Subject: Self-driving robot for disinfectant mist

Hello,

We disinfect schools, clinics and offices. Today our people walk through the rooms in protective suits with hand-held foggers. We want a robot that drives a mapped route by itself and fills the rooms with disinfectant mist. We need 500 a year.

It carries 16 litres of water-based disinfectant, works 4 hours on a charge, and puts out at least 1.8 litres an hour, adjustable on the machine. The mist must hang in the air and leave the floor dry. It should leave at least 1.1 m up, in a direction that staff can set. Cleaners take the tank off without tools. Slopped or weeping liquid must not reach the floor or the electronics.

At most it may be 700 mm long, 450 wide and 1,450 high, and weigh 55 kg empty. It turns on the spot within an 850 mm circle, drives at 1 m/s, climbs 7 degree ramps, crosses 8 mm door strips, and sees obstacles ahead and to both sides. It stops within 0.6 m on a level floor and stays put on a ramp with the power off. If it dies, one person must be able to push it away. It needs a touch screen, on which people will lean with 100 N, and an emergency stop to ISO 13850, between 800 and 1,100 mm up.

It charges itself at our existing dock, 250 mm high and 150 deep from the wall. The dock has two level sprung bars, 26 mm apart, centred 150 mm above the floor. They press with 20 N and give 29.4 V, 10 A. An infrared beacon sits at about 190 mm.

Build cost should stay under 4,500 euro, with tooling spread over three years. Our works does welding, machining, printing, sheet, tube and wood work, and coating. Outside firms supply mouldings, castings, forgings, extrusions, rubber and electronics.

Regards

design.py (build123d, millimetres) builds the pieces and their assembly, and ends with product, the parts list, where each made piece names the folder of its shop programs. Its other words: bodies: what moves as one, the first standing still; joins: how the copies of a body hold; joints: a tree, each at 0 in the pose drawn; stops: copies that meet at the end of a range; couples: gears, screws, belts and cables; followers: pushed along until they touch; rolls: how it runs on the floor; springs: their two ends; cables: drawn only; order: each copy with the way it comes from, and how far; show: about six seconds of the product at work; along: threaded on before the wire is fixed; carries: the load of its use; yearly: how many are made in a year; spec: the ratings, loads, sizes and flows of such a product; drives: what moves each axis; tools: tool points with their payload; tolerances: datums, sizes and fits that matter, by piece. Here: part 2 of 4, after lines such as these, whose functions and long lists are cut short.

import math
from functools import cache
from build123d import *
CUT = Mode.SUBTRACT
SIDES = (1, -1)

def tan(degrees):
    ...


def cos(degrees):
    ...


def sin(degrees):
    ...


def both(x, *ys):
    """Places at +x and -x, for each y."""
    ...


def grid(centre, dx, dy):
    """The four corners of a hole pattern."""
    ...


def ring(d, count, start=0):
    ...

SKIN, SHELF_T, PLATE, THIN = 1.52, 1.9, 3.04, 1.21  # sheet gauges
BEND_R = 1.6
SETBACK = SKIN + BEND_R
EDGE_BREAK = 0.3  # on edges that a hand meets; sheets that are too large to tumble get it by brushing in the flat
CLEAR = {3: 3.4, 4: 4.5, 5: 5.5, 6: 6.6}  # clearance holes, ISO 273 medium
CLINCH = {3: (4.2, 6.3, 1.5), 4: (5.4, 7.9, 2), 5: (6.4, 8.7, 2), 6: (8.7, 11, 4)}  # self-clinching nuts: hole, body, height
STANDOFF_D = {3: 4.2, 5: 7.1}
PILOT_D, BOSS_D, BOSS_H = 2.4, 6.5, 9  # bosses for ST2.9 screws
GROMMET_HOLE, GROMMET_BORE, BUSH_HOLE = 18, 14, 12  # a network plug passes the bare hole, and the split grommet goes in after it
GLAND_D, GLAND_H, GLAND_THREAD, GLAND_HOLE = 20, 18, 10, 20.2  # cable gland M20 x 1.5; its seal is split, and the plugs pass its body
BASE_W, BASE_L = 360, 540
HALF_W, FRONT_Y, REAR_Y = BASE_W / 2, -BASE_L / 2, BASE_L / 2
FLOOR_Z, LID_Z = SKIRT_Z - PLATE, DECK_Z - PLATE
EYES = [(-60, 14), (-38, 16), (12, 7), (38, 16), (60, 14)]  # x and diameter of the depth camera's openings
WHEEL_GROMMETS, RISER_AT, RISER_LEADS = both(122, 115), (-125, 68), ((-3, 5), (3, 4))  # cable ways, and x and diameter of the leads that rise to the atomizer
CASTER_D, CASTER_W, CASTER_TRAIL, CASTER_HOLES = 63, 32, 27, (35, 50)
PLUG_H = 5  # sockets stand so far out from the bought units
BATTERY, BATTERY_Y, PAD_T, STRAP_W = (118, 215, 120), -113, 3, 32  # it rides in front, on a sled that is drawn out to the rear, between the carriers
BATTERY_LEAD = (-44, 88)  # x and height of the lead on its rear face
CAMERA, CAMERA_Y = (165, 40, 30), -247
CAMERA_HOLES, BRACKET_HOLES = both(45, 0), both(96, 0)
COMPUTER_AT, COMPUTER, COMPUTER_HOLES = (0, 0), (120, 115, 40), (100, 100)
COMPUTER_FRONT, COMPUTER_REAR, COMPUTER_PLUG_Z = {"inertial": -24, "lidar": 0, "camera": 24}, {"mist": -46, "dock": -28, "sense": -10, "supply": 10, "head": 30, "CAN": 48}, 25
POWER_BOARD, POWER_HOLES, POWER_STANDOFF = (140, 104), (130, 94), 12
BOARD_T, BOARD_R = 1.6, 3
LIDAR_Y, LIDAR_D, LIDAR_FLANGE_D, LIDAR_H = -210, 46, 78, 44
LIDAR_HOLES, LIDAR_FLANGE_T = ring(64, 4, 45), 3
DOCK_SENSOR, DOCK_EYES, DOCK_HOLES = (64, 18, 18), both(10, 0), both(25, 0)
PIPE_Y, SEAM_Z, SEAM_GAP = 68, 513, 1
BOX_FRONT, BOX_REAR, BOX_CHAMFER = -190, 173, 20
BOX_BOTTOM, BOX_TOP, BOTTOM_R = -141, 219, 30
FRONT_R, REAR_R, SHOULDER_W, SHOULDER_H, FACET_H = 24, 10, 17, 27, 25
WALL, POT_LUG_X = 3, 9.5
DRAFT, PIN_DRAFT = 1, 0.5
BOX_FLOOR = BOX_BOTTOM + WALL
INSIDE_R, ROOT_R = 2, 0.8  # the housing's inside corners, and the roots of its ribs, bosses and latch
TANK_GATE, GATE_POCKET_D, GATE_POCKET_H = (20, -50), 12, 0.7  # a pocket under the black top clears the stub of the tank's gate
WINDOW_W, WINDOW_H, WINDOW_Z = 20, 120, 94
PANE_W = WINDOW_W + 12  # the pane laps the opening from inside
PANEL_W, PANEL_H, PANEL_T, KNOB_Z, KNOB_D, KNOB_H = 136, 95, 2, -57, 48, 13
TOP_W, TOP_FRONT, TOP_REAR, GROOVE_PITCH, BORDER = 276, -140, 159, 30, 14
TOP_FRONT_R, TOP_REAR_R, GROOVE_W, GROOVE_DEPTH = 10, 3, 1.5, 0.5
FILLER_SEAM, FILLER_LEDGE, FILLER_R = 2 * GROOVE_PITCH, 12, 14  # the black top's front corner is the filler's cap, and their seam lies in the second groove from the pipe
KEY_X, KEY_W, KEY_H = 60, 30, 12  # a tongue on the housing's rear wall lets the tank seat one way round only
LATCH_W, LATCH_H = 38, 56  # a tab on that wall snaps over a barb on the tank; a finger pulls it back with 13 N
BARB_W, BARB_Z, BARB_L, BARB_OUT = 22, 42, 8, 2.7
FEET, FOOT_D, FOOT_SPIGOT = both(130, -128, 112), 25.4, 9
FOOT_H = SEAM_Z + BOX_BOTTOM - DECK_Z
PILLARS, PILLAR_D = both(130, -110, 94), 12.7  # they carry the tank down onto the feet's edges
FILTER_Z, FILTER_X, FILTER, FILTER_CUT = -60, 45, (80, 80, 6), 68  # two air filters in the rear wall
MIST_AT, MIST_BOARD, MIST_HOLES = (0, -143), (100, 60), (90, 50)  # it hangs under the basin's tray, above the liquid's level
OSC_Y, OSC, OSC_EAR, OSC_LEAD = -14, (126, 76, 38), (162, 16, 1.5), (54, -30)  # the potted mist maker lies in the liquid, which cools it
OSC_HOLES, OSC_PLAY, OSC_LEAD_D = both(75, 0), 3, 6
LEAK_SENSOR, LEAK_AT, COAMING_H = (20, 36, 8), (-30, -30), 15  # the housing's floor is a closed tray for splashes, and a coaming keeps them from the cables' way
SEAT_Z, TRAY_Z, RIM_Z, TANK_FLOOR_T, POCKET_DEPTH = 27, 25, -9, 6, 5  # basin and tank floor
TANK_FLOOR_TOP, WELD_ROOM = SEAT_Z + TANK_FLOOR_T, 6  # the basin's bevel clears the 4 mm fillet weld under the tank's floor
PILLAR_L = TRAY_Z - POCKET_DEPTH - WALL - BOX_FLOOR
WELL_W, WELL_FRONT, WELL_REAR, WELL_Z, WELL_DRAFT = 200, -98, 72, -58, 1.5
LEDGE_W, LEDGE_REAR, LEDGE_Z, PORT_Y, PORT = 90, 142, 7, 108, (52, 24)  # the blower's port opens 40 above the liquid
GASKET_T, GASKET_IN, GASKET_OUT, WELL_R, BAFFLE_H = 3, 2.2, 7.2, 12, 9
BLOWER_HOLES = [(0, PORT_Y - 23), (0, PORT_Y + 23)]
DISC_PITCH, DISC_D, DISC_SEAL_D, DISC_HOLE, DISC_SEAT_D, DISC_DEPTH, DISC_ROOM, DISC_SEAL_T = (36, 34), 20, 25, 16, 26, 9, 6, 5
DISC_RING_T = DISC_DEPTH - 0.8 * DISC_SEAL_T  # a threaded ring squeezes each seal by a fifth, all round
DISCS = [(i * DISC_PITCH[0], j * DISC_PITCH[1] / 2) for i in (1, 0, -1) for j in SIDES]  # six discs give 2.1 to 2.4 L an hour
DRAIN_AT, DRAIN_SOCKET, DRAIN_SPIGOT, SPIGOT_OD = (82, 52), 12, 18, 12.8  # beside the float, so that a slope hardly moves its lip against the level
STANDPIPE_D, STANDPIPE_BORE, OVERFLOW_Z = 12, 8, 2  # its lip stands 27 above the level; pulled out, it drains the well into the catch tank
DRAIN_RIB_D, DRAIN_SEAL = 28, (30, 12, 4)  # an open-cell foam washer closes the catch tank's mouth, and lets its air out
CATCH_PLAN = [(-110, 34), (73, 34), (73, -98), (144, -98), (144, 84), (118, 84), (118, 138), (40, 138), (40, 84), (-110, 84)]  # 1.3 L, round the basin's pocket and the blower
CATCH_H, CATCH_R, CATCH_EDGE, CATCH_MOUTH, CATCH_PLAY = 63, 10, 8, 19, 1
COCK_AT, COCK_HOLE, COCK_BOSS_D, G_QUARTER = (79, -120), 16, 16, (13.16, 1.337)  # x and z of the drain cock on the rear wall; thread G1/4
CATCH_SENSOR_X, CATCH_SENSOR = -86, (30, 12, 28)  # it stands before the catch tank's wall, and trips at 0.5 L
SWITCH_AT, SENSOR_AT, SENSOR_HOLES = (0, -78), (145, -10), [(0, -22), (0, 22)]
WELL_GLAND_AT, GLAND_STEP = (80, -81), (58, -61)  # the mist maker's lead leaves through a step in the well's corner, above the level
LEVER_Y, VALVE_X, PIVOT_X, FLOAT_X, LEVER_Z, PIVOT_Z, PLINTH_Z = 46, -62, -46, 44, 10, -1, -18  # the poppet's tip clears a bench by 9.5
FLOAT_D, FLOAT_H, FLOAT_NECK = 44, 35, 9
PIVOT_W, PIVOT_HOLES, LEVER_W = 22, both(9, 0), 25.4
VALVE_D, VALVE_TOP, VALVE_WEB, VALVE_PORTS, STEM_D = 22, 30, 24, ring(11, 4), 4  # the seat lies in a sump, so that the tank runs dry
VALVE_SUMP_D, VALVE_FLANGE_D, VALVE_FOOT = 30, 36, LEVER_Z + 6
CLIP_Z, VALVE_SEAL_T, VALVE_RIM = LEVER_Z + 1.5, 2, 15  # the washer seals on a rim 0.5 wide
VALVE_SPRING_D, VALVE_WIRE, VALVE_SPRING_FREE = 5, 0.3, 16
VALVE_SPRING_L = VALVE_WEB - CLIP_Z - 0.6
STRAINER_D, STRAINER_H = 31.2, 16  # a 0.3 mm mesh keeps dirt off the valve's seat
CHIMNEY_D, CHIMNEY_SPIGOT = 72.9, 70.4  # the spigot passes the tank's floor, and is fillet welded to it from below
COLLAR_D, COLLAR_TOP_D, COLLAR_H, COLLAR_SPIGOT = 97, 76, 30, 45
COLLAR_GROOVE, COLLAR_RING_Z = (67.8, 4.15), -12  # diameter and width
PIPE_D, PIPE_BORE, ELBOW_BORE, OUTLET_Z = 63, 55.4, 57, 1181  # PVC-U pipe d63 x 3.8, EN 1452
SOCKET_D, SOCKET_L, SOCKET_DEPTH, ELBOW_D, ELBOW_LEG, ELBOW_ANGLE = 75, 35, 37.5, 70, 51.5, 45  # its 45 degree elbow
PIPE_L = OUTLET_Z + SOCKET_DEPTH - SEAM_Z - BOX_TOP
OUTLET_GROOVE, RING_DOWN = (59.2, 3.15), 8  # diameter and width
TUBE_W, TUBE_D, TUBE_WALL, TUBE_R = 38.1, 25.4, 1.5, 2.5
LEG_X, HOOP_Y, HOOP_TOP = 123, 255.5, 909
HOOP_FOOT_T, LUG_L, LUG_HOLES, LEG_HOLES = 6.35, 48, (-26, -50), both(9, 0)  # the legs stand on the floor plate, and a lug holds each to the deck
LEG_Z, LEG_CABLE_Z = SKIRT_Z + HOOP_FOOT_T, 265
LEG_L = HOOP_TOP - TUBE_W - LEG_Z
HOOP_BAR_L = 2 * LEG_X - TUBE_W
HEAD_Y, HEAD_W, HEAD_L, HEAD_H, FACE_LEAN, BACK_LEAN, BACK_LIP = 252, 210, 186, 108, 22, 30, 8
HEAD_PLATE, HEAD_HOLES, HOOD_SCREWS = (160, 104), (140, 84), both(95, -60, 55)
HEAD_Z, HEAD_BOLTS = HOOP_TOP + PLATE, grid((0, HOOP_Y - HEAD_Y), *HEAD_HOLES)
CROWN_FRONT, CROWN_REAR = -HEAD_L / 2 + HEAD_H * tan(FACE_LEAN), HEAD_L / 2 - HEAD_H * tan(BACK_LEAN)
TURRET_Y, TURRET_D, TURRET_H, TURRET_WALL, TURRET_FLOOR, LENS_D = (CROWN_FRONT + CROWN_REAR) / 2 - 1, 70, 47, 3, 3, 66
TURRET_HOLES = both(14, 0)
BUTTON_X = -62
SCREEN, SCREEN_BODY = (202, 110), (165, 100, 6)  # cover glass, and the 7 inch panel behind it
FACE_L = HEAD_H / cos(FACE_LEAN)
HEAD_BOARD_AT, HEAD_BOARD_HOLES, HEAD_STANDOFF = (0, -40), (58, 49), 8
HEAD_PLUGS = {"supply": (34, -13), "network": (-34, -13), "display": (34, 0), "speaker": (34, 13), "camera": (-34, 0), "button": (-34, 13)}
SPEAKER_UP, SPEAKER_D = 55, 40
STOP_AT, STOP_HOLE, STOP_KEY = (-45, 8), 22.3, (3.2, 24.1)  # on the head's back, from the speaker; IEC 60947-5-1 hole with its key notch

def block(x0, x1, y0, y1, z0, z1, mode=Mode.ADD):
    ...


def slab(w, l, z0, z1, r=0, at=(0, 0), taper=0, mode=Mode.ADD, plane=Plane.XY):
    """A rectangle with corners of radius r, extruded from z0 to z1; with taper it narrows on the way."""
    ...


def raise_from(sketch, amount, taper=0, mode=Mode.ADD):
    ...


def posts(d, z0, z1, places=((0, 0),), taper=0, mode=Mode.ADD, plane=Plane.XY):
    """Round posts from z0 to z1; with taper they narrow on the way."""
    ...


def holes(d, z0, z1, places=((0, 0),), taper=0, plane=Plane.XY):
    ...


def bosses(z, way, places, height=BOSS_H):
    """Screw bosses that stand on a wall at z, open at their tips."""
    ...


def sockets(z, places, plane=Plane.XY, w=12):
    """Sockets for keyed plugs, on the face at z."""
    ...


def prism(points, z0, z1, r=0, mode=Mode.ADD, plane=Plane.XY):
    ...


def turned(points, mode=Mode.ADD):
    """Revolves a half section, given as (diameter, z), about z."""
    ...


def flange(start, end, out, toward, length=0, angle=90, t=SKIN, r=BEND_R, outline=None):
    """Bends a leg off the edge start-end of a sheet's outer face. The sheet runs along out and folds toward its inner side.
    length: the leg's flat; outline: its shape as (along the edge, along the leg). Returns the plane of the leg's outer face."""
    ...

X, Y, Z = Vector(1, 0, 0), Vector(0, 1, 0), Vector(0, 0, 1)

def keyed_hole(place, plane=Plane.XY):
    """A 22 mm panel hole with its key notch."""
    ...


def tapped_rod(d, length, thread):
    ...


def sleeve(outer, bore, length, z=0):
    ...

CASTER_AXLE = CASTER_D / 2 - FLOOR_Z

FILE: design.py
def make_caster_fork():
    crown, half, nose, tail = -21, CASTER_W / 2 + 6, -24, CASTER_TRAIL + 13
    with BuildPart() as p:
        with BuildSketch(Plane.YZ) as side:
            Polygon((nose, crown), (nose, crown - 8), (CASTER_TRAIL - 4, CASTER_AXLE - 10), (tail, CASTER_AXLE - 10), (tail, crown), align=None)
            fillet(side.vertices().group_by(Axis.Y)[0], 10)
        extrude(amount=half, both=True)
        slab(2 * half, 2 * (tail - nose), -FLOOR_Z, 0, half - 1, (0, tail), mode=Mode.INTERSECT)
        slab(CASTER_W + 4, 2 * (tail - nose - 4), -FLOOR_Z, crown - 5, CASTER_W / 2, (0, tail), mode=CUT)
        posts(30, crown, crown + 3)
        posts(40, crown + 3, -12.1)
        posts(12, -12.1, -3.1)
        posts(8, -half, half, [(CASTER_TRAIL, CASTER_AXLE)], plane=Plane.YZ)
        for s in SIDES:
            posts(13, s * (CASTER_W / 2 + 0.2), s * (half + 3), [(CASTER_TRAIL, CASTER_AXLE)], plane=Plane.YZ)
    return p.part


def make_caster_wheel():
    with BuildPart() as p:
        posts(CASTER_D, -CASTER_W / 2, CASTER_W / 2, plane=Plane.YZ)
        fillet(p.edges().filter_by(GeomType.CIRCLE), 12)
        holes(8.1, -CASTER_W / 2, CASTER_W / 2, plane=Plane.YZ)
    return p.part


# ---- Bought units of the base
def make_battery():
    w, l, h = BATTERY
    with BuildPart() as p:
        slab(w, l, 0, h)
        fillet(p.edges(), 4)
        for s in SIDES:  # two finger wells, and the grip between them
            slab(28, 100, h - 25, h, 8, (s * 24, 0), mode=CUT)
        slab(20, 84, h - 25, h - 10, mode=CUT)
        posts(14, -l / 2, -l / 2 - PLUG_H, [BATTERY_LEAD], plane=Plane.XZ)
    return p.part


def plain(w, l, h, r=0):
    with BuildPart() as p:
        slab(w, l, 0, h, r)
    return p.part


def make_depth_camera():
    w, l, h = CAMERA
    with BuildPart() as p:
        slab(w, h, -l / 2, l / 2, 8, (0, h / 2), plane=Plane.XZ)
        holes(3, 0, 7, CAMERA_HOLES)
        sockets(w / 2, [(0, h / 2)], Plane.YZ)
        for x, d in EYES:
            holes(d - 4, l / 2, l / 2 - 1, [(x, h / 2)], plane=Plane.XZ)
    return p.part


def flanged_unit(w, l, h, body_w, places, plugs):
    """A case on a 3 mm base plate with fixing holes."""
    with BuildPart() as p:
        slab(w, l, 0, 3, 2)
        slab(body_w, l - 4, 3, h, 2)
        holes(CLEAR[4], 0, 3, places)
        sockets(h, plugs)
    return p.part


def make_computer():
    w, l, h = COMPUTER
    with BuildPart() as p:
        slab(w, l, 0, h, 4)
        with Locations((0, 0, h)), GridLocations(10, 0, 10, 1):
            Box(5, l, 12, mode=CUT)
        holes(3, 0, 8, grid((0, 0), *COMPUTER_HOLES))
        sockets(l / 2, [(x, COMPUTER_PLUG_Z) for x in COMPUTER_FRONT.values()], Plane.XZ)
        sockets(-l / 2 - PLUG_H, [(x, COMPUTER_PLUG_Z) for x in COMPUTER_REAR.values()], Plane.XZ)
    return p.part


def circuit_board(size, pattern):
    with BuildPart() as p:
        slab(*size, 0, BOARD_T, BOARD_R)
        holes(3.2, 0, BOARD_T, grid((0, 0), *pattern))
    return p.part


def make_power_board():
    return circuit_board(POWER_BOARD, POWER_HOLES)


def make_mist_board():
    return circuit_board(MIST_BOARD, MIST_HOLES)


def make_lidar_base():
    with BuildPart() as p:
        turned([(0, 0), (LIDAR_FLANGE_D, 0), (LIDAR_FLANGE_D, LIDAR_FLANGE_T), (LIDAR_D, LIDAR_FLANGE_T), (LIDAR_D, 18), (20.1, 18), (20.1, 10), (0, 10)])
        holes(CLEAR[3], 0, LIDAR_FLANGE_T, LIDAR_HOLES)
    return p.part


def make_lidar_head():
    with BuildPart() as p:
        posts(LIDAR_D - 1, 18.5, LIDAR_H)
        fillet(p.edges().sort_by(Axis.Z)[-1], 4)
        posts(20, 10.1, 18.5)
        holes(9, LIDAR_D / 2 - 5, LIDAR_D / 2, both(7, 30), plane=Plane.XZ)
    return p.part


def make_stop_switch():
    """The panel's outer face is z = 0."""
    with BuildPart() as p:
        posts(29, 0, 9)
        posts(22, -14, 0)
        block(-1.5, 1.5, 0, STOP_KEY[1] - STOP_HOLE / 2 - 0.2, -1.4, 0)
        slab(20, 9, -45, -14, 1)
        holes(12.1, 9, -6)
    return p.part


def make_stop_button():
    with BuildPart() as p:
        posts(40, 13, 25)
        fillet(p.edges().sort_by(Axis.Z)[-1], 6)
        posts(12, -1, 13)
    return p.part


RELEASE_L, RELEASE_PITCH = 60, 6


def make_release_control():
    """The panel's outer face is z = 0."""
    with BuildPart() as p:
        turned([(0, -RELEASE_L), (20, -RELEASE_L), (20, -14), (22, -14), (22, 0), (29, 0), (29, 4), (8.1, 4), (8.1, -45), (0, -45)])
        block(-1.5, 1.5, 10, STOP_KEY[1] - STOP_HOLE / 2 - 0.2, -1.4, 0)
        holes(5, -RELEASE_L, -45, both(RELEASE_PITCH / 2, 0))
    return p.part


def make_release_handle():
    with BuildPart() as p:
        slab(64, 16, 24, 36, 7)
        fillet(p.edges().filter_by(Plane.XY), 3)
        posts(8, -45, 24)
    return p.part


def make_dock_sensor():
    """Looks out of the battery door, whose inner face is z = 0."""
    with BuildPart() as p:
        slab(*DOCK_SENSOR[:2], 0, DOCK_SENSOR[2], 2)
        holes(10, 0, 1, DOCK_EYES)
        holes(3, 0, 7, DOCK_HOLES)
        sockets(DOCK_SENSOR[2], [(0, 0)])
    return p.part


def make_rocker_switch():
    with BuildPart() as p:
        slab(33, 25, 0, 2, 1)
        slab(30, 22, -22, 0)
        prism([(-12, 2), (12, 2), (12, 7), (-12, 3)], -9, 9, plane=Plane.XZ)
        for s in SIDES:
            prism([(s * 15, -SKIN), (s * 15.6, -SKIN), (s * 15, -8)][::s], -4, 4, plane=Plane.XZ)
    return p.part


TERMINAL_T, TERMINAL_X, TERMINAL_H = 0.8, 8, 9


def make_ring_terminal():
    with BuildPart() as p:
        posts(7, 0, TERMINAL_T)
        block(TERMINAL_X, 0, -2, 2, 0, TERMINAL_T)
        posts(4.2, 0, TERMINAL_H, [(TERMINAL_X, 0)])
        holes(3.2, 0, TERMINAL_T)
    return p.part


def make_grommet(hole, bore, panel):
    with BuildPart() as p:
        turned([(bore, -1.5), (hole, -1.5), (hole + 1.4, 0), (hole, 0), (hole, panel), (hole + 4, panel), (hole + 4, panel + 1.5), (bore, panel + 1.5)])
    return p.part


def make_gland(leads):
    """The panel's outer face is z = 0; leads: x and diameter of each."""
    with BuildPart() as p:
        turned([(0, -GLAND_THREAD), (GLAND_D, -GLAND_THREAD), (GLAND_D, 0), (22, 0), (22, GLAND_H - 4), (15, GLAND_H), (0, GLAND_H)])
        for z in (0, 8):
            hexagon(24, z, z + 5)
        for x, d in leads:
            holes(d, -GLAND_THREAD, GLAND_H, [(x, 0)])
    return p.part


# ---- Atomizer
def box_outline(inset, z):
    """The atomizer's plan, a square with chamfered corners, drawn in by inset."""
    c, half, front, rear = BOX_CHAMFER - inset * (2 - math.sqrt(2)), HALF_W - inset, BOX_FRONT + inset, BOX_REAR - inset
    with BuildSketch(Plane.XY.offset(z)) as s:
        Polygon((c - half, front), (half - c, front), (half, front + c), (half, rear - c), (half - c, rear), (c - half, rear), (-half, rear - c), (-half, front + c), align=None)
    return s.sketch


def front_wall(z):
    """The outer face of the atomizer's drafted front wall at height z; its normal points forward."""
    way = math.copysign(1, z)
    return Plane((0, BOX_FRONT + (abs(z) - SEAM_GAP / 2) * tan(DRAFT), z), X, (0, -cos(DRAFT), way * sin(DRAFT)))


def rear_wall(z):
    """The same for the housing's rear wall."""
    return Plane((0, BOX_REAR + (z + SEAM_GAP / 2) * tan(DRAFT), z), -X, (0, cos(DRAFT), -sin(DRAFT)))


@cache
def housing_form(inset, corner_r=0):
    rim = -SEAM_GAP / 2
    with BuildPart() as p:
        raise_from(box_outline(inset, rim), BOX_BOTTOM + inset - rim)
        draft(p.faces().filter_by(Plane.XY, reverse=True), Plane.XY.offset(rim), -DRAFT)
        fillet(p.edges().group_by(Axis.Z)[0], BOTTOM_R - inset)
        if corner_r:
            fillet(p.edges().filter_by(Plane.XY, reverse=True), corner_r)
    return p.part


@cache
def housing_side_holes():
    """The holes for the potentiometer and its lug in front, and for the air filters and the drain cock behind."""
    with BuildPart() as front:
        posts(10.2, -BOX_FRONT, -BOX_FRONT - 2 * WALL, [(0, KNOB_Z)], plane=Plane.XZ)
        posts(3, -BOX_FRONT, -BOX_FRONT - 2 * WALL, [(POT_LUG_X, KNOB_Z)], plane=Plane.XZ)
    with BuildPart() as rear:
        for place in both(FILTER_X, FILTER_Z):
            slab(FILTER_CUT, FILTER_CUT, -BOX_REAR, 2 * WALL - BOX_REAR, 3, place, plane=Plane.XZ)
        posts(COCK_HOLE, -BOX_REAR, 5 * WALL - BOX_REAR, [COCK_AT], plane=Plane.XZ)
    return front.part, rear.part


MIST_RISER, BOSS_Z = (RISER_AT[0], RISER_AT[1] - PIPE_Y), TRAY_Z - WALL - BOSS_H
BOARD_BOSSES = grid(MIST_AT, *MIST_HOLES)
CATCH_TOP, RIB_T, RIB_L, RIB_H = BOX_FLOOR + CATCH_H, 2, 16, 18
RIB_OFF = CATCH_PLAY + RIB_T / 2
CATCH_LEFT, CATCH_FRONT, CATCH_RIGHT, CATCH_BACK, CATCH_REAR = CATCH_PLAN[0][0], CATCH_PLAN[2][1], CATCH_PLAN[3][0], CATCH_PLAN[4][1], CATCH_PLAN[6][1]
CATCH_RIBS = [(RIB_T, RIB_L, (CATCH_LEFT - RIB_OFF, 59)), (RIB_T, RIB_L, (CATCH_RIGHT + RIB_OFF, -70)), (RIB_T, RIB_L, (CATCH_RIGHT + RIB_OFF, 59)),
              (RIB_L, RIB_T, (100, CATCH_FRONT - RIB_OFF)), (RIB_L, RIB_T, (-80, CATCH_BACK + RIB_OFF)), (RIB_L, RIB_T, (20, CATCH_BACK + RIB_OFF))]
CATCH_SENSOR_AT, CATCH_SENSOR_HOLES = (CATCH_SENSOR_X, CATCH_PLAN[0][1] - CATCH_PLAY - CATCH_SENSOR[1] / 2), both(22, 0)


def make_housing():
    outer, room, side_holes, rim = housing_form(0), housing_form(WALL, INSIDE_R), housing_side_holes(), -SEAM_GAP / 2
    latch = [(BOX_REAR - 1, -16), (BOX_REAR + WALL, -3), (BOX_REAR + WALL, LATCH_H), (BOX_REAR + WALL - 1, LATCH_H), (BOX_REAR + 0.4, BARB_Z + 4), (BOX_REAR, rim), (BOX_REAR - 1, rim)]
    with BuildPart() as p:
        add(outer)
        add(room, mode=CUT)
        add([solid for part in side_holes for solid in part.solids()], mode=CUT)
        posts(GROMMET_HOLE + 5, BOX_FLOOR, BOX_FLOOR + COAMING_H, [MIST_RISER], DRAFT)
        bosses(BOX_FLOOR, 1, [(CATCH_SENSOR_AT[0] + x, CATCH_SENSOR_AT[1] + y) for x, y in CATCH_SENSOR_HOLES])
        for w, l, place in CATCH_RIBS:  # they locate the catch tank
            slab(w, l, BOX_FLOOR, BOX_FLOOR + RIB_H, 0, place, DRAFT)
        floor = p.faces().filter_by(Plane.XY).group_by(Axis.Z)[1].sort_by(SortBy.AREA)[-1]
        fillet(floor.inner_wires().edges(), ROOT_R)
        holes(FOOT_SPIGOT, BOX_BOTTOM, BOX_FLOOR, FEET)
        holes(CLEAR[5], BOX_BOTTOM, BOX_FLOOR, PILLARS)
        holes(GROMMET_HOLE, BOX_BOTTOM, BOX_FLOOR + COAMING_H, [MIST_RISER], DRAFT)
        slab(KEY_W, WALL, rim, KEY_H, 0, (KEY_X, BOX_REAR - WALL / 2), DRAFT)
        prism(latch, -LATCH_W / 2, LATCH_W / 2, plane=Plane.YZ)
        fillet(p.edges().sort_by_distance((0, BOX_REAR, rim))[0], ROOT_R)
        with Locations((0, BOX_REAR + WALL, rim - WALL - 10)), GridLocations(9, 0, 4, 1):  # its root is cored out to five ribs
            Box(6.6, 2 * WALL, 20, mode=CUT)
        slab(BARB_W + 4, BARB_L + 1, -BOX_REAR, -BOX_REAR - WALL, 1, (0, BARB_Z - BARB_L / 2), mode=CUT, plane=Plane.XZ)
    return p.part


def make_air_filter():
    """The wall's outer face is z = 0. The mat behind its grille isn't drawn."""
    w, h, t = FILTER
    neck = FILTER_CUT - 0.4
    with BuildPart() as p:
        slab(w, h, 0, t, 4)
        slab(neck, neck, -WALL - 5, 0, 3)
        for s in SIDES:
            prism([(s * neck / 2, -WALL - 0.1), (s * (neck / 2 + 0.8), -WALL - 0.1), (s * neck / 2, -WALL - 5)][::s], -8, 8, plane=Plane.XZ)
        slab(neck - 3, neck - 3, -WALL - 5, t - 1.5, 1.5, mode=CUT)
        with BuildSketch(Plane.XY.offset(t)), GridLocations(0, 7, 1, 9):
            SlotOverall(neck - 6, 5)
        extrude(amount=-1.5, mode=CUT)
    return p.part


@cache
def catch_form(inset):
    with BuildPart() as p:
        with BuildSketch(Plane.XY.offset(BOX_FLOOR + inset)) as plan:
            Polygon(*CATCH_PLAN, align=None)
            fillet(plan.vertices(), CATCH_R)
            if inset:
                offset(amount=-inset)
        extrude(amount=CATCH_H - 2 * inset, dir=Z)
        fillet(p.edges().filter_by(Plane.XY), CATCH_EDGE - inset)
    return p.part


def make_catch_tank():
    outer, room = catch_form(0), catch_form(WALL)
    with BuildPart() as p:
        add(outer)
        add(room, mode=CUT)
        holes(CATCH_MOUTH, CATCH_TOP - WALL, CATCH_TOP, [DRAIN_AT])
        holes(COCK_BOSS_D, -CATCH_REAR, WALL - CATCH_REAR, [COCK_AT], plane=Plane.XZ)
    return p.part


COCK_THREAD, COCK_BORE, PLUG_Z, PLUG_D = 9, 7, 50, 11


def make_drain_boss():
    """The catch tank's outer face is z = 0, here and for the cock."""
    with BuildPart() as p:
        turned([(9, -WALL), (COCK_BOSS_D, -WALL), (COCK_BOSS_D, 0), (19, 0), (19, COCK_THREAD), (G_QUARTER[0], COCK_THREAD), (G_QUARTER[0], -2), (9, -2)])
    return p.part


def make_drain_cock():
    with BuildPart() as p:
        posts(G_QUARTER[0], 0, PLUG_Z - 13)
        hexagon(17, PLUG_Z - 13, PLUG_Z + 13)
        posts(10, PLUG_Z + 13, PLUG_Z + 26)
        holes(COCK_BORE, 0, PLUG_Z + 26)
        holes(PLUG_D + 0.05, -6, 9, [(0, PLUG_Z)], plane=Plane.XZ)
    return p.part


def make_cock_plug():
    """Drawn shut."""
    with BuildPart() as p:
        posts(PLUG_D, -5.9, 11, [(0, PLUG_Z)], plane=Plane.XZ)
        slab(26, 5, 11, 19, 2, (0, PLUG_Z), plane=Plane.XZ)
        holes(COCK_BORE, -PLUG_D, PLUG_D, [(0, PLUG_Z)], plane=Plane.YZ)
    return p.part


def make_catch_sensor():
    w, l, h = CATCH_SENSOR
    with BuildPart() as p:
        slab(w, l, 0, h, 2)
        slab(w + 24, l - 2, 0, 2, 3)
        holes(3.2, 0, 2, CATCH_SENSOR_HOLES)
    return p.part


FOOT_TOP = FOOT_H + WALL - 0.1  # the spigot limits how far the screw squeezes the housing's floor
FOOT_SECTION = [(CLEAR[5], 0), (FOOT_D - 1, 0), (FOOT_D, 0.5), (FOOT_D, FOOT_H), (FOOT_SPIGOT - 0.6, FOOT_H), (FOOT_SPIGOT - 0.6, FOOT_TOP - 0.3),
                (FOOT_SPIGOT - 1.2, FOOT_TOP), (CLEAR[5], FOOT_TOP)]


def make_foot():
    with BuildPart() as p:
        turned(FOOT_SECTION)
    return p.part


def make_pillar():
    return tapped_rod(PILLAR_D, PILLAR_L, 5)


OSC_TOP = WELL_Z + OSC_EAR[2]
POCKET_Z = OSC_TOP - OSC[2] - OSC_PLAY


@cache
def well_form(grow):
    """The liquid's room in the basin, grown by a wall: well, mist maker's pocket, air ledge and screw pockets, less the plinth of the float's pivot and the gland's step."""
    with BuildPart() as p:
        slab(WELL_W + 2 * grow, WELL_REAR - WELL_FRONT + 2 * grow, TRAY_Z, WELL_Z - grow, WELL_R + grow, (0, (WELL_FRONT + WELL_REAR) / 2), WELL_DRAFT)
        fillet(p.edges().group_by(Axis.Z)[0], 3 + grow)
        slab(OSC[0] + 2 * (OSC_PLAY + grow), OSC[1] + 2 * (OSC_PLAY + grow), WELL_Z - grow, POCKET_Z - grow, 10 + grow, (0, OSC_Y), WELL_DRAFT)
        fillet(p.edges().group_by(Axis.Z)[0], 2 + grow)
        slab(LEDGE_W + 2 * grow, LEDGE_REAR + 2 * grow, TRAY_Z, LEDGE_Z - grow, WELL_R + grow, (0, LEDGE_REAR / 2), WELL_DRAFT)
        posts(14 + 2 * grow, TRAY_Z, TRAY_Z - POCKET_DEPTH - grow, PILLARS, 3)
        slab(42 - 2 * grow, 30 - 2 * grow, WELL_Z - WALL, PLINTH_Z - grow, 7 - grow, (PIVOT_X, LEVER_Y), WELL_DRAFT, CUT)
        slab(64 - 2 * grow, 64 - 2 * grow, WELL_Z - WALL, PLINTH_Z - grow, 12 - grow, (GLAND_STEP[0] + 32, GLAND_STEP[1] - 32), WELL_DRAFT, CUT)
    return p.part


def well_mouth(grow, z):
    with BuildSketch(Plane.XY.offset(z)) as s:
        with Locations((0, (WELL_FRONT + WELL_REAR) / 2)):
            RectangleRounded(WELL_W + 2 * grow, WELL_REAR - WELL_FRONT + 2 * grow, WELL_R + grow)
        with Locations((0, LEDGE_REAR / 2)):
            RectangleRounded(LEDGE_W + 2 * grow, LEDGE_REAR + 2 * grow, WELL_R + grow)
    return s.sketch


TRAY_INSET, DRAIN_Z = WALL + 0.6, WELL_Z - DRAIN_SOCKET - 2
OSC_SCREWS = [(x, OSC_Y + y) for x, y in OSC_HOLES]
PLINTH_SCREWS = [(PIVOT_X + x, LEVER_Y + y) for x, y in PIVOT_HOLES]
SENSOR_SCREWS = [(SENSOR_AT[0] + x, SENSOR_AT[1] + y) for x, y in SENSOR_HOLES]


@cache
def tray_form(inset):
    """The basin's tray with its skirt, on which the tank's skirt is guided down."""
    knee = TRAY_Z - WELD_ROOM - inset * tan(22.5)
    with BuildPart() as p:
        raise_from(box_outline(TRAY_INSET + inset, RIM_Z), knee - RIM_Z, DRAFT)
        raise_from(box_outline(TRAY_INSET + inset + (knee - RIM_Z) * tan(DRAFT), knee), TRAY_Z - inset - knee, 45)
    return p.part


def make_basin():
    """A tray that carries the tank, with the shallow well in which the mist is made."""
    tray, under, outside, room = tray_form(0), tray_form(WALL), well_form(WALL), well_form(0)
    rim, socket = TRAY_INSET + WELD_ROOM + 1.5, WELL_Z - DRAIN_SOCKET
    with BuildPart() as p:
        add(tray)
        raise_from(box_outline(rim, TRAY_Z), SEAT_Z - TRAY_Z)  # rim that carries the tank's floor, inside its weld
        raise_from(box_outline(rim + 2, TRAY_Z), SEAT_Z - TRAY_Z, mode=CUT)
        add(under, mode=CUT)
        add(outside)
        raise_from(well_mouth(2, TRAY_Z), SEAT_Z - TRAY_Z)  # lip that locates the gasket and carries the tank's floor
        raise_from(well_mouth(0, TRAY_Z), SEAT_Z - TRAY_Z, mode=CUT)
        add(room, mode=CUT)
        slab(PORT[0] + 4.4, PORT[1] + 4.4, LEDGE_Z, LEDGE_Z + BAFFLE_H, 4, (0, PORT_Y), 1)  # baffle that keeps splashes out of the blower
        slab(*PORT, LEDGE_Z - WALL, LEDGE_Z + BAFFLE_H - 2, 2, (0, PORT_Y), 1, CUT)
        with Locations((0, PORT_Y, LEDGE_Z + BAFFLE_H - 1)), GridLocations(12.5, 0, 4, 1):  # grille that keeps fingers out
            Box(10.5, PORT[1] - 2, 2, mode=CUT)
        posts(BOSS_D + 0.5, LEDGE_Z, LEDGE_Z + BOSS_H + 1, BLOWER_HOLES, 1)
        holes(PILOT_D, LEDGE_Z - WALL, LEDGE_Z + BOSS_H - 1, BLOWER_HOLES, PIN_DRAFT)
        for floor, places in ((PLINTH_Z, PLINTH_SCREWS), (WELL_Z, OSC_SCREWS)):  # blind, so that no screw pierces a wetted wall
            posts(BOSS_D + 0.5, floor - WALL, floor - BOSS_H - 3, places, 1)
            holes(PILOT_D, floor, floor - BOSS_H - 1, places, PIN_DRAFT)
        bosses(TRAY_Z - WALL, -1, SENSOR_SCREWS + BOARD_BOSSES)
        posts(DRAIN_RIB_D, WELL_Z - WALL / 2, DRAIN_Z, [DRAIN_AT], DRAFT)  # rib that presses the foam washer
        holes(DRAIN_RIB_D - 4, DRAIN_Z, WELL_Z - WALL, [DRAIN_AT], DRAFT)
        posts(STANDPIPE_D + 5, WELL_Z - WALL, DRAIN_Z, [DRAIN_AT], DRAFT)
        posts(SPIGOT_OD, DRAIN_Z, DRAIN_Z - DRAIN_SPIGOT, [DRAIN_AT], PIN_DRAFT)
        holes(STANDPIPE_D - 0.3, WELL_Z, socket, [DRAIN_AT], PIN_DRAFT)
        holes(STANDPIPE_BORE + 0.5, socket, DRAIN_Z - DRAIN_SPIGOT, [DRAIN_AT], PIN_DRAFT)
        holes(GLAND_HOLE, PLINTH_Z - WALL, PLINTH_Z, [WELL_GLAND_AT])
        holes(8.2, WELL_Z - WALL, WELL_Z, [SWITCH_AT])
        holes(CLEAR[5], TRAY_Z - POCKET_DEPTH - WALL, TRAY_Z - POCKET_DEPTH, PILLARS)
    return p.part


def make_gasket():
    with BuildPart() as p:  # soft polyurethane foam, which the empty tank squeezes to 2
        raise_from(well_mouth(GASKET_OUT, 0), GASKET_T)
        raise_from(well_mouth(GASKET_IN, 0), GASKET_T, mode=CUT)
    return p.part

def make_disc_ring():
    with BuildPart() as p:
        posts(DISC_SEAT_D, -DISC_RING_T, 0)
        holes(DISC_HOLE + 1, -DISC_RING_T, 0)
        slab(DISC_SEAT_D - 3, 3, -1.5, 0, mode=CUT)  # notches for its key
    return p.part


def make_disc_seal():
    with BuildPart() as p:
        posts(DISC_SEAL_D, 0, DISC_SEAL_T)
        holes(DISC_HOLE + 0.5, 0, DISC_SEAL_T)
        holes(DISC_D, 1.6, 2.8)
    return p.part


def make_piezo_disc():
    with BuildPart() as p:
        posts(DISC_D, 1.6, 2.8)
    return p.part


BLOWER_X, BLOWER_AXIS = -12, -60


def make_blower():
    """Hangs by its outlet flange; the inlet faces the rear."""
    with BuildPart() as p:
        posts(90, -15, 15, [(BLOWER_X, BLOWER_AXIS)], plane=Plane.XZ)
        slab(PORT[0] + 6, 30, BLOWER_AXIS, 0)
        slab(PORT[0] + 6, 56, -2.5, 0, 3)
        holes(85, -12, 12, [(BLOWER_X, BLOWER_AXIS)], plane=Plane.XZ)
        slab(*PORT, BLOWER_AXIS, 0, mode=CUT)
        holes(58, -15, -12, [(BLOWER_X, BLOWER_AXIS)], plane=Plane.XZ)
        posts(32, -6, 12, [(BLOWER_X, BLOWER_AXIS)], plane=Plane.XZ)
        holes(3.2, -2.5, 0, [(x, y - PORT_Y) for x, y in BLOWER_HOLES])
    return p.part


def make_oscillator():
    """Six drivers potted in a stainless case, whose top is z = 0. Each disc's two leads plug into the dry room under its seat."""
    w, l, h = OSC
    with BuildPart() as p:
        slab(w, l, -h, 0, 8)
        fillet(p.edges().group_by(Axis.Z)[0], 2)
        slab(*OSC_EAR[:2], -OSC_EAR[2], 0, 5)
        holes(3.2, -OSC_EAR[2], 0, OSC_HOLES)
        holes(DISC_SEAT_D, -DISC_DEPTH, 0, DISCS)
        holes(DISC_HOLE, -DISC_DEPTH - DISC_ROOM, -DISC_DEPTH, DISCS)
        posts(10, 0, 8, [OSC_LEAD], 8)
    return p.part


def make_float_switch():
    with BuildPart() as p:
        turned([(0, -12), (8, -12), (8, 1.2), (16, 1.2), (16, 5), (7, 5), (7, 16), (24, 16), (24, 38), (7, 38), (7, 45), (12, 45), (12, 47), (0, 47)])
    return p.part


def make_tank_sensor():
    with BuildPart() as p:
        slab(22, 30, -BOSS_H - 2, 0, 3)
        slab(10, 54, -BOSS_H - 2, -BOSS_H, 3)
        holes(3.2, -BOSS_H - 2, -BOSS_H, SENSOR_HOLES)
    return p.part


THIN_BACK = THIN + BEND_R


def make_pivot_bracket():
    edge, height = PIVOT_W / 2 - THIN_BACK, PIVOT_Z - PLINTH_Z
    with BuildPart() as p:
        block(-15, 15, -edge, edge, 0, THIN)
        for s in SIDES:
            flange((-15, s * edge, 0), (15, s * edge, 0), Y * s, Z, t=THIN, outline=[(0, 0), (30, 0), (30, 6), (20, height + 2.5), (10, height + 2.5), (0, 6)])
        holes(3.3, -PIVOT_W, PIVOT_W, [(0, height)], plane=Plane.XZ)
        holes(3.2, 0, THIN, PIVOT_HOLES)
    return p.part


def make_float_lever():
    """Turns about the origin: as the float sinks, its short end lifts the tank's poppet."""
    top, edge = LEVER_Z - PIVOT_Z, LEVER_W / 2 - THIN_BACK
    with BuildPart() as p:
        block(-8, 8, -edge, edge, top - THIN, top)
        slab(FLOAT_X - VALVE_X + 16, 14, top - THIN, top, 3, ((FLOAT_X + VALVE_X) / 2 - PIVOT_X, 0))
        for s in SIDES:
            flange((-8, s * edge, top), (8, s * edge, top), Y * s, -Z, top + 5 - THIN_BACK, t=THIN)
        holes(3.3, -LEVER_W, LEVER_W, plane=Plane.XZ)
        holes(CLEAR[4], top - THIN, top, [(FLOAT_X - PIVOT_X, 0)])
    return p.part


def make_float():
    with BuildPart() as p:
        posts(FLOAT_D, -FLOAT_NECK - FLOAT_H, -FLOAT_NECK)
        fillet(p.edges().filter_by(GeomType.CIRCLE), 6)
        posts(10, -FLOAT_NECK, 0)
        holes(4, -9, 0)
    return p.part


def make_clevis_pin():
    with BuildPart() as p:
        turned([(0, 1.5), (5, 1.5), (5, 0), (3, 0), (3, -26), (2.3, -26), (2.3, -26.65), (3, -26.65), (3, -28), (0, -28)])
    return p.part


@cache
def tank_form(inset):
    """Rounded at the top in front and behind, bevelled at the sides, with a facet over each corner."""
    foot, top = SEAM_GAP / 2, BOX_TOP - inset
    lean = lambda z: (z - foot) * tan(DRAFT)
    with BuildPart() as p:
        slab(BASE_W - 2 * inset, BOX_REAR - BOX_FRONT - 2 * inset, foot, top, 0, (0, (BOX_FRONT + BOX_REAR) / 2), DRAFT)
        for k, r in ((0, FRONT_R), (-1, REAR_R)):
            fillet(p.faces().sort_by(Axis.Z)[-1].edges().sort_by(Axis.Y)[k], r - inset)
        for s in SIDES:
            crown = HALF_W - lean(BOX_TOP) - SHOULDER_W
            cuts = [(Vector(s * crown, 0, BOX_TOP), Vector(s * SHOULDER_H, 0, SHOULDER_W))]
            for way, end, r in ((-1, BOX_FRONT, FRONT_R), (1, BOX_REAR, REAR_R)):
                diagonal = Vector(s, way, 0).normalized()
                corner = Vector(s * (HALF_W - BOX_CHAMFER), end, foot)
                knee = corner + Z * (BOX_TOP - FACET_H - foot) - diagonal * lean(BOX_TOP - FACET_H)
                apex = Vector(s * (crown - 2), end - way * (lean(BOX_TOP) + r + 2), BOX_TOP)
                cuts += [(corner, diagonal + Z * tan(DRAFT)), (knee, diagonal * FACET_H + Z * (knee - apex).dot(diagonal))]
            for at, normal in cuts:
                split(bisect_by=Plane(at - normal.normalized() * inset, z_dir=normal), keep=Keep.BOTTOM)
    return p.part


@cache
def window_opening():
    with BuildPart() as p:
        with BuildSketch(Plane.XZ.offset(-BOX_FRONT)), Locations((0, WINDOW_Z)):
            SlotOverall(WINDOW_H, WINDOW_W, rotation=90)
        extrude(amount=-2 * WALL)
    return p.part


@cache
def key_notch():
    with BuildPart() as p:
        slab(KEY_W + 3, 4 * WALL, 0, KEY_H + 1, 0, (KEY_X, BOX_REAR), 3)
    return p.part


def filler_outline(inset, z):
    """The corner of the black top beyond the filler's seam, drawn in by inset."""
    left, front, across = inset - TOP_W / 2, TOP_FRONT + inset, -(FILLER_SEAM + inset) / cos(45)
    with BuildSketch(Plane.XY.offset(z)) as s:
        Polygon((left, front), (across - front, front), (left, across - left), align=None)
        fillet(s.vertices(), FILLER_R + FILLER_LEDGE - inset)
    return s.sketch


CHIMNEY_END = SEAT_Z - WELD_ROOM


def make_tank():
    outer, room, window, notch = tank_form(0), tank_form(WALL), window_opening(), key_notch()
    barb = [(BOX_REAR - 1, BARB_Z - BARB_L), (BOX_REAR + BARB_OUT, BARB_Z - 1), (BOX_REAR + BARB_OUT, BARB_Z), (BOX_REAR - 1, BARB_Z)]
    with BuildPart() as p:
        add(outer)
        add(room, mode=CUT)
        add([window, notch], mode=CUT)
        posts(CHIMNEY_D + 2 * WALL, BOX_TOP, TANK_FLOOR_TOP, taper=DRAFT)
        posts(CHIMNEY_SPIGOT, TANK_FLOOR_TOP, CHIMNEY_END, taper=PIN_DRAFT)
        holes(CHIMNEY_D, BOX_TOP, CHIMNEY_END, taper=DRAFT)
        holes(CHIMNEY_D + 1.4, BOX_TOP, BOX_TOP - WALL, taper=20)  # lead-in for the collar's O-ring
        prism(barb, -BARB_W / 2, BARB_W / 2, plane=Plane.YZ)
        raise_from(filler_outline(FILLER_LEDGE, BOX_TOP), -WALL, mode=CUT)  # wide enough to pour from a can, and for a hand with a cloth
    return p.part


def make_tank_floor():
    inset = WALL + TANK_FLOOR_TOP * tan(DRAFT) + 0.3
    with BuildPart() as p:
        raise_from(box_outline(inset, 0), TANK_FLOOR_T)  # it lies against the chimney's shoulder, and is fillet welded from below to the walls and to the chimney's spigot
        slab(PANE_W + 0.6, 2 * WALL, 0, TANK_FLOOR_T, 0, (0, BOX_FRONT + inset), mode=CUT)
        holes(CHIMNEY_SPIGOT + 0.3, 0, TANK_FLOOR_T)
        holes(VALVE_SUMP_D + 0.4, 0, TANK_FLOOR_T, [(VALVE_X, LEVER_Y)])
    return p.part


def make_level_window():
    with BuildPart() as p:
        with BuildSketch():
            SlotOverall(WINDOW_H + PANE_W - WINDOW_W, PANE_W, rotation=90)
            Rectangle(PANE_W, WINDOW_Z - SEAT_Z - 0.2, align=(Align.CENTER, Align.MAX))  # its foot lies in a notch of the tank's floor, whose weld runs round it
        extrude(amount=-WALL)
    return p.part


VALVE_SECTION = [(16, VALVE_FOOT), (VALVE_D - 1, VALVE_FOOT), (VALVE_D, VALVE_FOOT + 0.5), (VALVE_D, SEAT_Z - 3), (VALVE_FLANGE_D, SEAT_Z - 3), (VALVE_FLANGE_D, SEAT_Z),
                 (VALVE_SUMP_D, SEAT_Z), (VALVE_SUMP_D, VALVE_TOP - 1), (VALVE_RIM + 1, VALVE_TOP - 1),
                 (VALVE_RIM + 1, VALVE_TOP), (VALVE_RIM, VALVE_TOP), (VALVE_RIM, VALVE_TOP - 1), (STEM_D + 0.2, VALVE_TOP - 1), (STEM_D + 0.2, VALVE_WEB), (16, VALVE_WEB)]


def make_valve_seat():
    with BuildPart() as p:
        turned(VALVE_SECTION)
        holes(3, VALVE_WEB, VALVE_TOP, VALVE_PORTS)
    return p.part


POPPET_D, POPPET_HEAD = 18, VALVE_TOP + VALVE_SEAL_T
POPPET_SECTION = [(0, LEVER_Z), (STEM_D - 0.8, LEVER_Z), (STEM_D, LEVER_Z + 0.4), (STEM_D, CLIP_Z), (3.2, CLIP_Z), (3.2, CLIP_Z + 0.65), (STEM_D, CLIP_Z + 0.65),
                  (STEM_D, POPPET_HEAD), (POPPET_D, POPPET_HEAD), (POPPET_D, POPPET_HEAD + 2), (0, POPPET_HEAD + 2)]


def make_poppet():
    with BuildPart() as p:
        turned(POPPET_SECTION)
    return p.part


def make_strainer():
    """The mesh in its windows isn't drawn."""
    with BuildPart() as p:
        posts(STRAINER_D, 0, STRAINER_H)
        holes(STRAINER_D - 5, 0, STRAINER_H - 2)
        with Locations((0, 0, STRAINER_H / 2 + 1)), PolarLocations(STRAINER_D / 2, 6):
            Box(10, 9, STRAINER_H / 2, mode=CUT)
    return p.part


def make_valve_spring():
    return sleeve(VALVE_SPRING_D, VALVE_SPRING_D - 2 * VALVE_WIRE, VALVE_SPRING_L)


@cache
def top_form():
    """Black top and filler cap as one panel, with a groove round its border and diagonal grooves inside it."""
    length, middle = TOP_REAR - TOP_FRONT, (0, (TOP_REAR + TOP_FRONT) / 2)
    with BuildPart() as p:
        with BuildSketch() as plan:
            with Locations(middle):
                Rectangle(TOP_W, length)
            for k, r in ((0, TOP_FRONT_R), (-1, TOP_REAR_R)):
                fillet(plan.vertices().group_by(Axis.Y)[k], r)
        extrude(amount=WALL, taper=2)
        with BuildSketch(Plane.XY.offset(WALL)):
            with Locations(Rot(0, 0, -45)), GridLocations(0, GROOVE_PITCH, 1, 13):
                Rectangle(2 * length, GROOVE_W)
            with Locations(middle):
                Rectangle(TOP_W - 2 * BORDER - 1, length - 2 * BORDER - 1, mode=Mode.INTERSECT)
            with BuildSketch(), Locations(middle):
                RectangleRounded(TOP_W - 2 * BORDER + GROOVE_W, length - 2 * BORDER + GROOVE_W, 3)
                RectangleRounded(TOP_W - 2 * BORDER - GROOVE_W, length - 2 * BORDER - GROOVE_W, 3 - GROOVE_W, mode=CUT)
        extrude(amount=-GROOVE_DEPTH, mode=CUT)
    return p.part


def diagonal(distance):
    """An upright plane along the grooves, so far from the pipe toward the filler, which it faces."""
    return Plane((-distance * cos(45), -distance * sin(45), 0), (1, -1, 0), (-1, -1, 0))


def make_black_top():
    panel = top_form()
    with BuildPart() as p:
        add(panel)
        split(bisect_by=diagonal(FILLER_SEAM - 0.4), keep=Keep.BOTTOM)
        holes(CHIMNEY_D + 1.4, 0, WALL)
        holes(GATE_POCKET_D, 0, GATE_POCKET_H, [TANK_GATE], taper=45)
    return p.part


CAP_DEPTH, CAP_WALL, CAP_BEAD = 9, 2, 0.6
CAP_TAB = diagonal((TOP_W / 2 - TOP_FRONT) * cos(45) - 16)  # beyond it a fingernail gets under the corner


def make_filler_cap():
    """A soft lid, flush with the black top and grooved like it. The bead on its skirt snaps under the tank's roof."""
    panel, neck, bead_z = top_form(), FILLER_LEDGE + 0.05, -WALL - CAP_BEAD
    with BuildPart() as p:
        add(panel)
        split(bisect_by=diagonal(FILLER_SEAM + 0.4), keep=Keep.TOP)
        fillet([e for e in p.edges().filter_by(lambda e: e.bounding_box().size.Z > WALL - 0.1) if max(e.center().X, e.center().Y) > 0], 1.5)
        raise_from(filler_outline(neck, 0), -WALL)
        raise_from(filler_outline(neck - CAP_BEAD, bead_z), CAP_BEAD, 45)
        raise_from(filler_outline(neck - CAP_BEAD, bead_z), -CAP_DEPTH - bead_z, 12)
        raise_from(filler_outline(neck + CAP_WALL, -CAP_DEPTH), CAP_DEPTH, DRAFT, CUT)
        slab(60, WALL, 0, 20, mode=CUT, plane=CAP_TAB)
        holes(GROOVE_W - 0.1, 0, WALL, [(-(FILLER_SEAM + GROOVE_PITCH) * cos(45),) * 2])  # vent, in a groove
    return p.part


SPIGOT_D = CHIMNEY_D - 0.3  # it follows the chimney's taper
COLLAR_SECTION = [(PIPE_BORE, -COLLAR_SPIGOT), (SPIGOT_D - 3, -COLLAR_SPIGOT), (SPIGOT_D - 2 * (COLLAR_SPIGOT - WALL - 1) * tan(DRAFT), 1 - COLLAR_SPIGOT), (SPIGOT_D, -WALL), (SPIGOT_D, 0),
                  (COLLAR_D, 0), (COLLAR_D, 3), (COLLAR_TOP_D, COLLAR_H), (PIPE_D + 1.3, COLLAR_H), (PIPE_D + 0.3, COLLAR_H - 0.5), (PIPE_D + 0.3, -WALL), (PIPE_BORE, -WALL)]


def ring_groove(d, width, z):
    turned([(across, z + way * width / 2) for across, way in ((d, -1), (d + 10, -1), (d + 10, 1), (d, 1))], CUT)


def make_collar():
    with BuildPart() as p:
        turned(COLLAR_SECTION)
        ring_groove(*COLLAR_GROOVE, COLLAR_RING_Z)
    return p.part


RING_Z = PIPE_L - RING_DOWN
SWIVEL_D, SWIVEL_Z = PIPE_D - 0.1, PIPE_L - SOCKET_DEPTH - 0.5  # turned down so that the elbow swivels


def make_pipe():
    with BuildPart() as p:
        turned([(PIPE_BORE, 0), (PIPE_D, 0), (PIPE_D, SWIVEL_Z), (SWIVEL_D, SWIVEL_Z), (SWIVEL_D, PIPE_L - 1), (SWIVEL_D - 2, PIPE_L), (PIPE_BORE, PIPE_L)])
        ring_groove(*OUTLET_GROOVE, RING_Z)
    return p.part


ELBOW_R = (ELBOW_LEG - SOCKET_L) / tan(ELBOW_ANGLE / 2)
ELBOW_AXIS = Axis((0, -ELBOW_R, SOCKET_L), X)
ELBOW_MOUTH = Plane((0, 0, ELBOW_LEG), X, (0, -sin(ELBOW_ANGLE), cos(ELBOW_ANGLE)))


def make_outlet():
    with BuildPart() as p:
        for d, mode in ((ELBOW_D, Mode.ADD), (ELBOW_BORE, CUT)):
            with BuildSketch(Plane.XY.offset(SOCKET_L)):
                Circle(d / 2)
            revolve(axis=ELBOW_AXIS, revolution_arc=ELBOW_ANGLE, mode=mode)
        for d, length, mode in ((SOCKET_D, SOCKET_L, Mode.ADD), (PIPE_D + 0.2, SOCKET_DEPTH, CUT)):
            posts(d, 0, length, mode=mode)
            posts(d, ELBOW_LEG - length, ELBOW_LEG, mode=mode, plane=ELBOW_MOUTH)
        holes(PIPE_D + 2.4, 0, 4, taper=20)  # the socket's lead-in
    return p.part


def make_knob_panel():
    with BuildPart() as p:
        slab(PANEL_W, PANEL_H, 0, PANEL_T, 4)
        holes(28, 0, PANEL_T)
    return p.part


KNOB_WALL, KNOB_GAP, SHAFT_D = 2, 1, 6  # potentiometer shaft 6, split, with 18 teeth
KNOB_BASE = PANEL_T + KNOB_GAP


def make_knob():
    ceiling = KNOB_H - KNOB_WALL
    with BuildPart() as p:
        posts(KNOB_D, 0, KNOB_H, taper=3)
        fillet(p.edges().sort_by(Axis.Z)[-1], 2.5)
        holes(KNOB_D - 2 * KNOB_WALL, 0, ceiling, taper=3)
        fillet(p.faces().filter_by(Plane.XY).sort_by(Axis.Z)[1].edges(), 0.8)
        posts(SHAFT_D + 2.6, ceiling, 3, taper=PIN_DRAFT)
        holes(SHAFT_D + 0.05, 3, ceiling, taper=PIN_DRAFT)  # the shaft's springy halves bite into it with their teeth, which aren't drawn
        slab(2, 11, KNOB_H - 0.5, KNOB_H, 0.9, (0, -12), mode=CUT)
    return p.part


def make_pot_body():
    """The wall's outer face is z = 0."""
    with BuildPart() as p:
        posts(24, -WALL - 12, -WALL)
        posts(10, -WALL, 5.5)
        posts(2.5, -WALL, -0.5, [(POT_LUG_X, 0)])
        holes(SHAFT_D + 0.05, -8, 5.5)
    return p.part


def make_pot_shaft():
    with BuildPart() as p:
        posts(SHAFT_D, -8, KNOB_BASE + KNOB_H - KNOB_WALL)
        slab(SHAFT_D, 1, KNOB_BASE + 3, KNOB_BASE + KNOB_H, mode=CUT)
    return p.part


# ---- Hoop
def tube(length):
    slab(TUBE_W, TUBE_D, 0, length, TUBE_R)
    slab(TUBE_W - 2 * TUBE_WALL, TUBE_D - 2 * TUBE_WALL, 0, length, TUBE_R - TUBE_WALL, mode=CUT)


def make_hoop_leg():
    with BuildPart() as p:
        tube(LEG_L)
        holes(GROMMET_HOLE, -TUBE_W, 0, [(0, LEG_CABLE_Z - LEG_Z)], plane=Plane.YZ)
    return p.part


def make_hoop_bar():
    """Lies along z; x is up."""
    with BuildPart() as p:
        tube(HOOP_BAR_L)
        holes(GROMMET_HOLE, 0, TUBE_W, [(0, HOOP_BAR_L / 2)], plane=Plane.YZ)
    return p.part


CORNER_WALL = 2


@cache
def corner_form(inset):
    with BuildPart() as p:
        posts(2 * (TUBE_W - inset), inset - TUBE_D / 2, TUBE_D / 2 - inset, plane=Plane.XZ)
        fillet(p.edges().filter_by(GeomType.CIRCLE), max(TUBE_R - inset, 1))
        block(0, TUBE_W, -TUBE_D, TUBE_D, 0, TUBE_W, Mode.INTERSECT)
    return p.part


def make_hoop_corner():
    outer, room = corner_form(0), corner_form(CORNER_WALL)
    with BuildPart() as p:
        add(outer)
        add(room, mode=CUT)
    return p.part


def make_hoop_foot():
    with BuildPart() as p:
        slab(TUBE_W, TUBE_D, 0, HOOP_FOOT_T)
        holes(6, 0, HOOP_FOOT_T, LEG_HOLES)
    return p.part


def make_hoop_lug():
    with BuildPart() as p:
        slab(TUBE_W - 2 * TUBE_R, LUG_L, 0, HOOP_FOOT_T, 0, (0, -(TUBE_D + LUG_L) / 2))
        fillet(p.edges().filter_by(Axis.Z).group_by(Axis.Y)[0], 5)
        holes(CLEAR[6], 0, HOOP_FOOT_T, [(0, y) for y in LUG_HOLES])
    return p.part


def make_head_plate():
    with BuildPart() as p:
        slab(*HEAD_PLATE, 0, PLATE, 8)
        holes(CLEAR[5], 0, PLATE, grid((0, 0), *HEAD_HOLES))
        holes(GROMMET_HOLE + 5, 0, PLATE)  # room for the two grommets' rims
    return p.part


# ---- Head: the origin is the middle of its underside
FACE = Plane((0, -HEAD_L / 2 + HEAD_H / 2 * tan(FACE_LEAN), HEAD_H / 2), X, (0, -cos(FACE_LEAN), sin(FACE_LEAN)))
BACK = Plane((0, HEAD_L / 2 - SPEAKER_UP * tan(BACK_LEAN), SPEAKER_UP), X, (0, -cos(BACK_LEAN), -sin(BACK_LEAN)))
TURRET_SCREWS = [(x, TURRET_Y + y) for x, y in TURRET_HOLES]


def make_head_hood():
    """Crown, face and cheeks in one sheet; the cheeks turn in below for the tray's screws."""
    half, knee, foot = HEAD_W / 2 - SETBACK, HEAD_H - SETBACK, SKIN + SETBACK
    front_y = lambda z: -HEAD_L / 2 + z * tan(FACE_LEAN)
    rear_y = lambda z: HEAD_L / 2 - z * tan(BACK_LEAN) - (SKIN + 0.6) / cos(BACK_LEAN)
    seam_y = lambda z: HEAD_L / 2 - z * tan(BACK_LEAN) - (BACK_LIP + 0.6) / cos(BACK_LEAN)
    back = SETBACK * tan((90 - FACE_LEAN) / 2)
    front, rear = CROWN_FRONT + back, rear_y(HEAD_H)
    face_l, wing = FACE_L - back - (SKIN + 0.1) / cos(FACE_LEAN) - SKIN * tan(FACE_LEAN), BEND_R - 0.2
    with BuildPart() as p:
        block(-half, half, front, rear, HEAD_H - SKIN, HEAD_H)
        edge = 2 * half - 3
        flange((1.5 - half, front, HEAD_H), (half - 1.5, front, HEAD_H), -Y, -Z, angle=90 - FACE_LEAN,
               outline=[(0, 0), (edge, 0), (edge, 2), (edge + 1.5 + wing, 2), (edge + 1.5 + wing, face_l), (-1.5 - wing, face_l), (-1.5 - wing, 2), (0, 2)])
        for s in SIDES:
            start = front + 1.5
            cheek = [(start, knee), (rear, knee), (rear, knee - 2), (seam_y(knee - 2), knee - 2), (seam_y(foot), foot), (front_y(foot), foot), (front_y(knee - 2), knee - 2), (start, knee - 2)]
            flange((s * half, start, HEAD_H), (s * half, rear, HEAD_H), X * s, -Z, outline=[(y - start, knee - z) for y, z in cheek])
            flange((s * HEAD_W / 2, front_y(foot) + 4, foot), (s * HEAD_W / 2, seam_y(foot) - 2, foot), -Z, X * -s, 15)
        slab(SCREEN_BODY[0] + 1, SCREEN_BODY[1] + 1, -2 * SKIN, SKIN, 2, mode=CUT, plane=FACE)
        holes(CLINCH[3][0], SKIN, 2 * SKIN, HOOD_SCREWS)
        holes(CLEAR[3], HEAD_H - SKIN, HEAD_H, TURRET_SCREWS)
        holes(BUSH_HOLE, HEAD_H - SKIN, HEAD_H, [(0, TURRET_Y)])
        holes(16.2, HEAD_H - SKIN, HEAD_H, [(BUTTON_X, TURRET_Y)])  # for a 16 mm push button
    return p.part


def make_head_tray():
    """Underside and back of the head; the back's lips wrap round the corners and meet the hood's cheeks."""
    back, half = SETBACK * tan((90 + BACK_LEAN) / 2), HEAD_W / 2 - SETBACK
    rear, slope = HEAD_L / 2 - back, HEAD_H / cos(BACK_LEAN) - back
    with BuildPart() as p:
        block(-HEAD_W / 2, HEAD_W / 2, 0.6 - HEAD_L / 2, rear - 2, 0, SKIN)
        block(-half, half, rear - 2, rear, 0, SKIN)
        leg = flange((-half, rear, 0), (half, rear, 0), Y, Z, slope, 90 + BACK_LEAN)
        up = Vector(0, -sin(BACK_LEAN), cos(BACK_LEAN))
        for s in SIDES:
            edge = leg.origin + X * (half + s * half)
            flange(edge + up * 2, edge + up * (slope - 6.5), X * s, leg.z_dir, BACK_LIP - SETBACK)
        holes(CLEAR[3], 0, SKIN, HOOD_SCREWS)
        holes(CLINCH[5][0], 0, SKIN, HEAD_BOLTS)
        holes(STANDOFF_D[3], 0, SKIN, grid(HEAD_BOARD_AT, *HEAD_BOARD_HOLES))
        holes(GROMMET_HOLE, 0, SKIN, [(0, HOOP_Y - HEAD_Y)])
        holes(3, -SKIN, 2 * SKIN, [(0, 0)] + ring(12, 6) + ring(24, 12), plane=BACK)  # speaker holes
        keyed_hole(STOP_AT, BACK)
    return p.part


LENS_T, LENS_SEAT = 2, LENS_D + 0.6
TURRET_SECTION = [(BUSH_HOLE, 0), (TURRET_D, 0), (TURRET_D, TURRET_H - 0.5), (TURRET_D - 1, TURRET_H), (LENS_SEAT + 2 * EDGE_BREAK, TURRET_H), (LENS_SEAT, TURRET_H - EDGE_BREAK),
                  (LENS_SEAT, TURRET_H - LENS_T), (TURRET_D - 2 * TURRET_WALL - 2, TURRET_H - LENS_T), (TURRET_D - 2 * TURRET_WALL - 2, TURRET_FLOOR), (BUSH_HOLE, TURRET_FLOOR)]


def make_turret():
    with BuildPart() as p:
        turned(TURRET_SECTION)
        holes(CLEAR[3], 0, TURRET_FLOOR, TURRET_HOLES)
    return p.part


def make_turret_window():
    with BuildPart() as p:
        posts(LENS_D, 0, LENS_T)
    return p.part


def make_marker_camera():
    with BuildPart() as p:
        slab(38, 38, 0, 20, 4)
        posts(16, 20, 38)
        holes(3, 0, 9, TURRET_HOLES)
    return p.part


def make_display():
    with BuildPart() as p:
        slab(*SCREEN, 0, 1.1, 2)
        slab(*SCREEN_BODY[:2], -SCREEN_BODY[2], 0, 2)
    return p.part


def make_head_board():
    with BuildPart() as p:
        slab(85, 56, 0, BOARD_T, 3)
        slab(46, 36, BOARD_T, 10)
        sockets(BOARD_T, HEAD_PLUGS.values())
        holes(3.2, 0, BOARD_T, grid((0, 0), *HEAD_BOARD_HOLES))
    return p.part


def make_speaker():
    with BuildPart() as p:
        turned([(SPEAKER_D - 8, 0), (SPEAKER_D, 0), (SPEAKER_D, 3), (22, 9), (22, 16), (0, 16), (0, 4), (14, 4)])
    return p.part


def make_head_button():
    with BuildPart() as p:
        turned([(0, -22), (16, -22), (16, 0), (19, 0), (19, 1), (17, 2), (0, 2)])
    return p.part
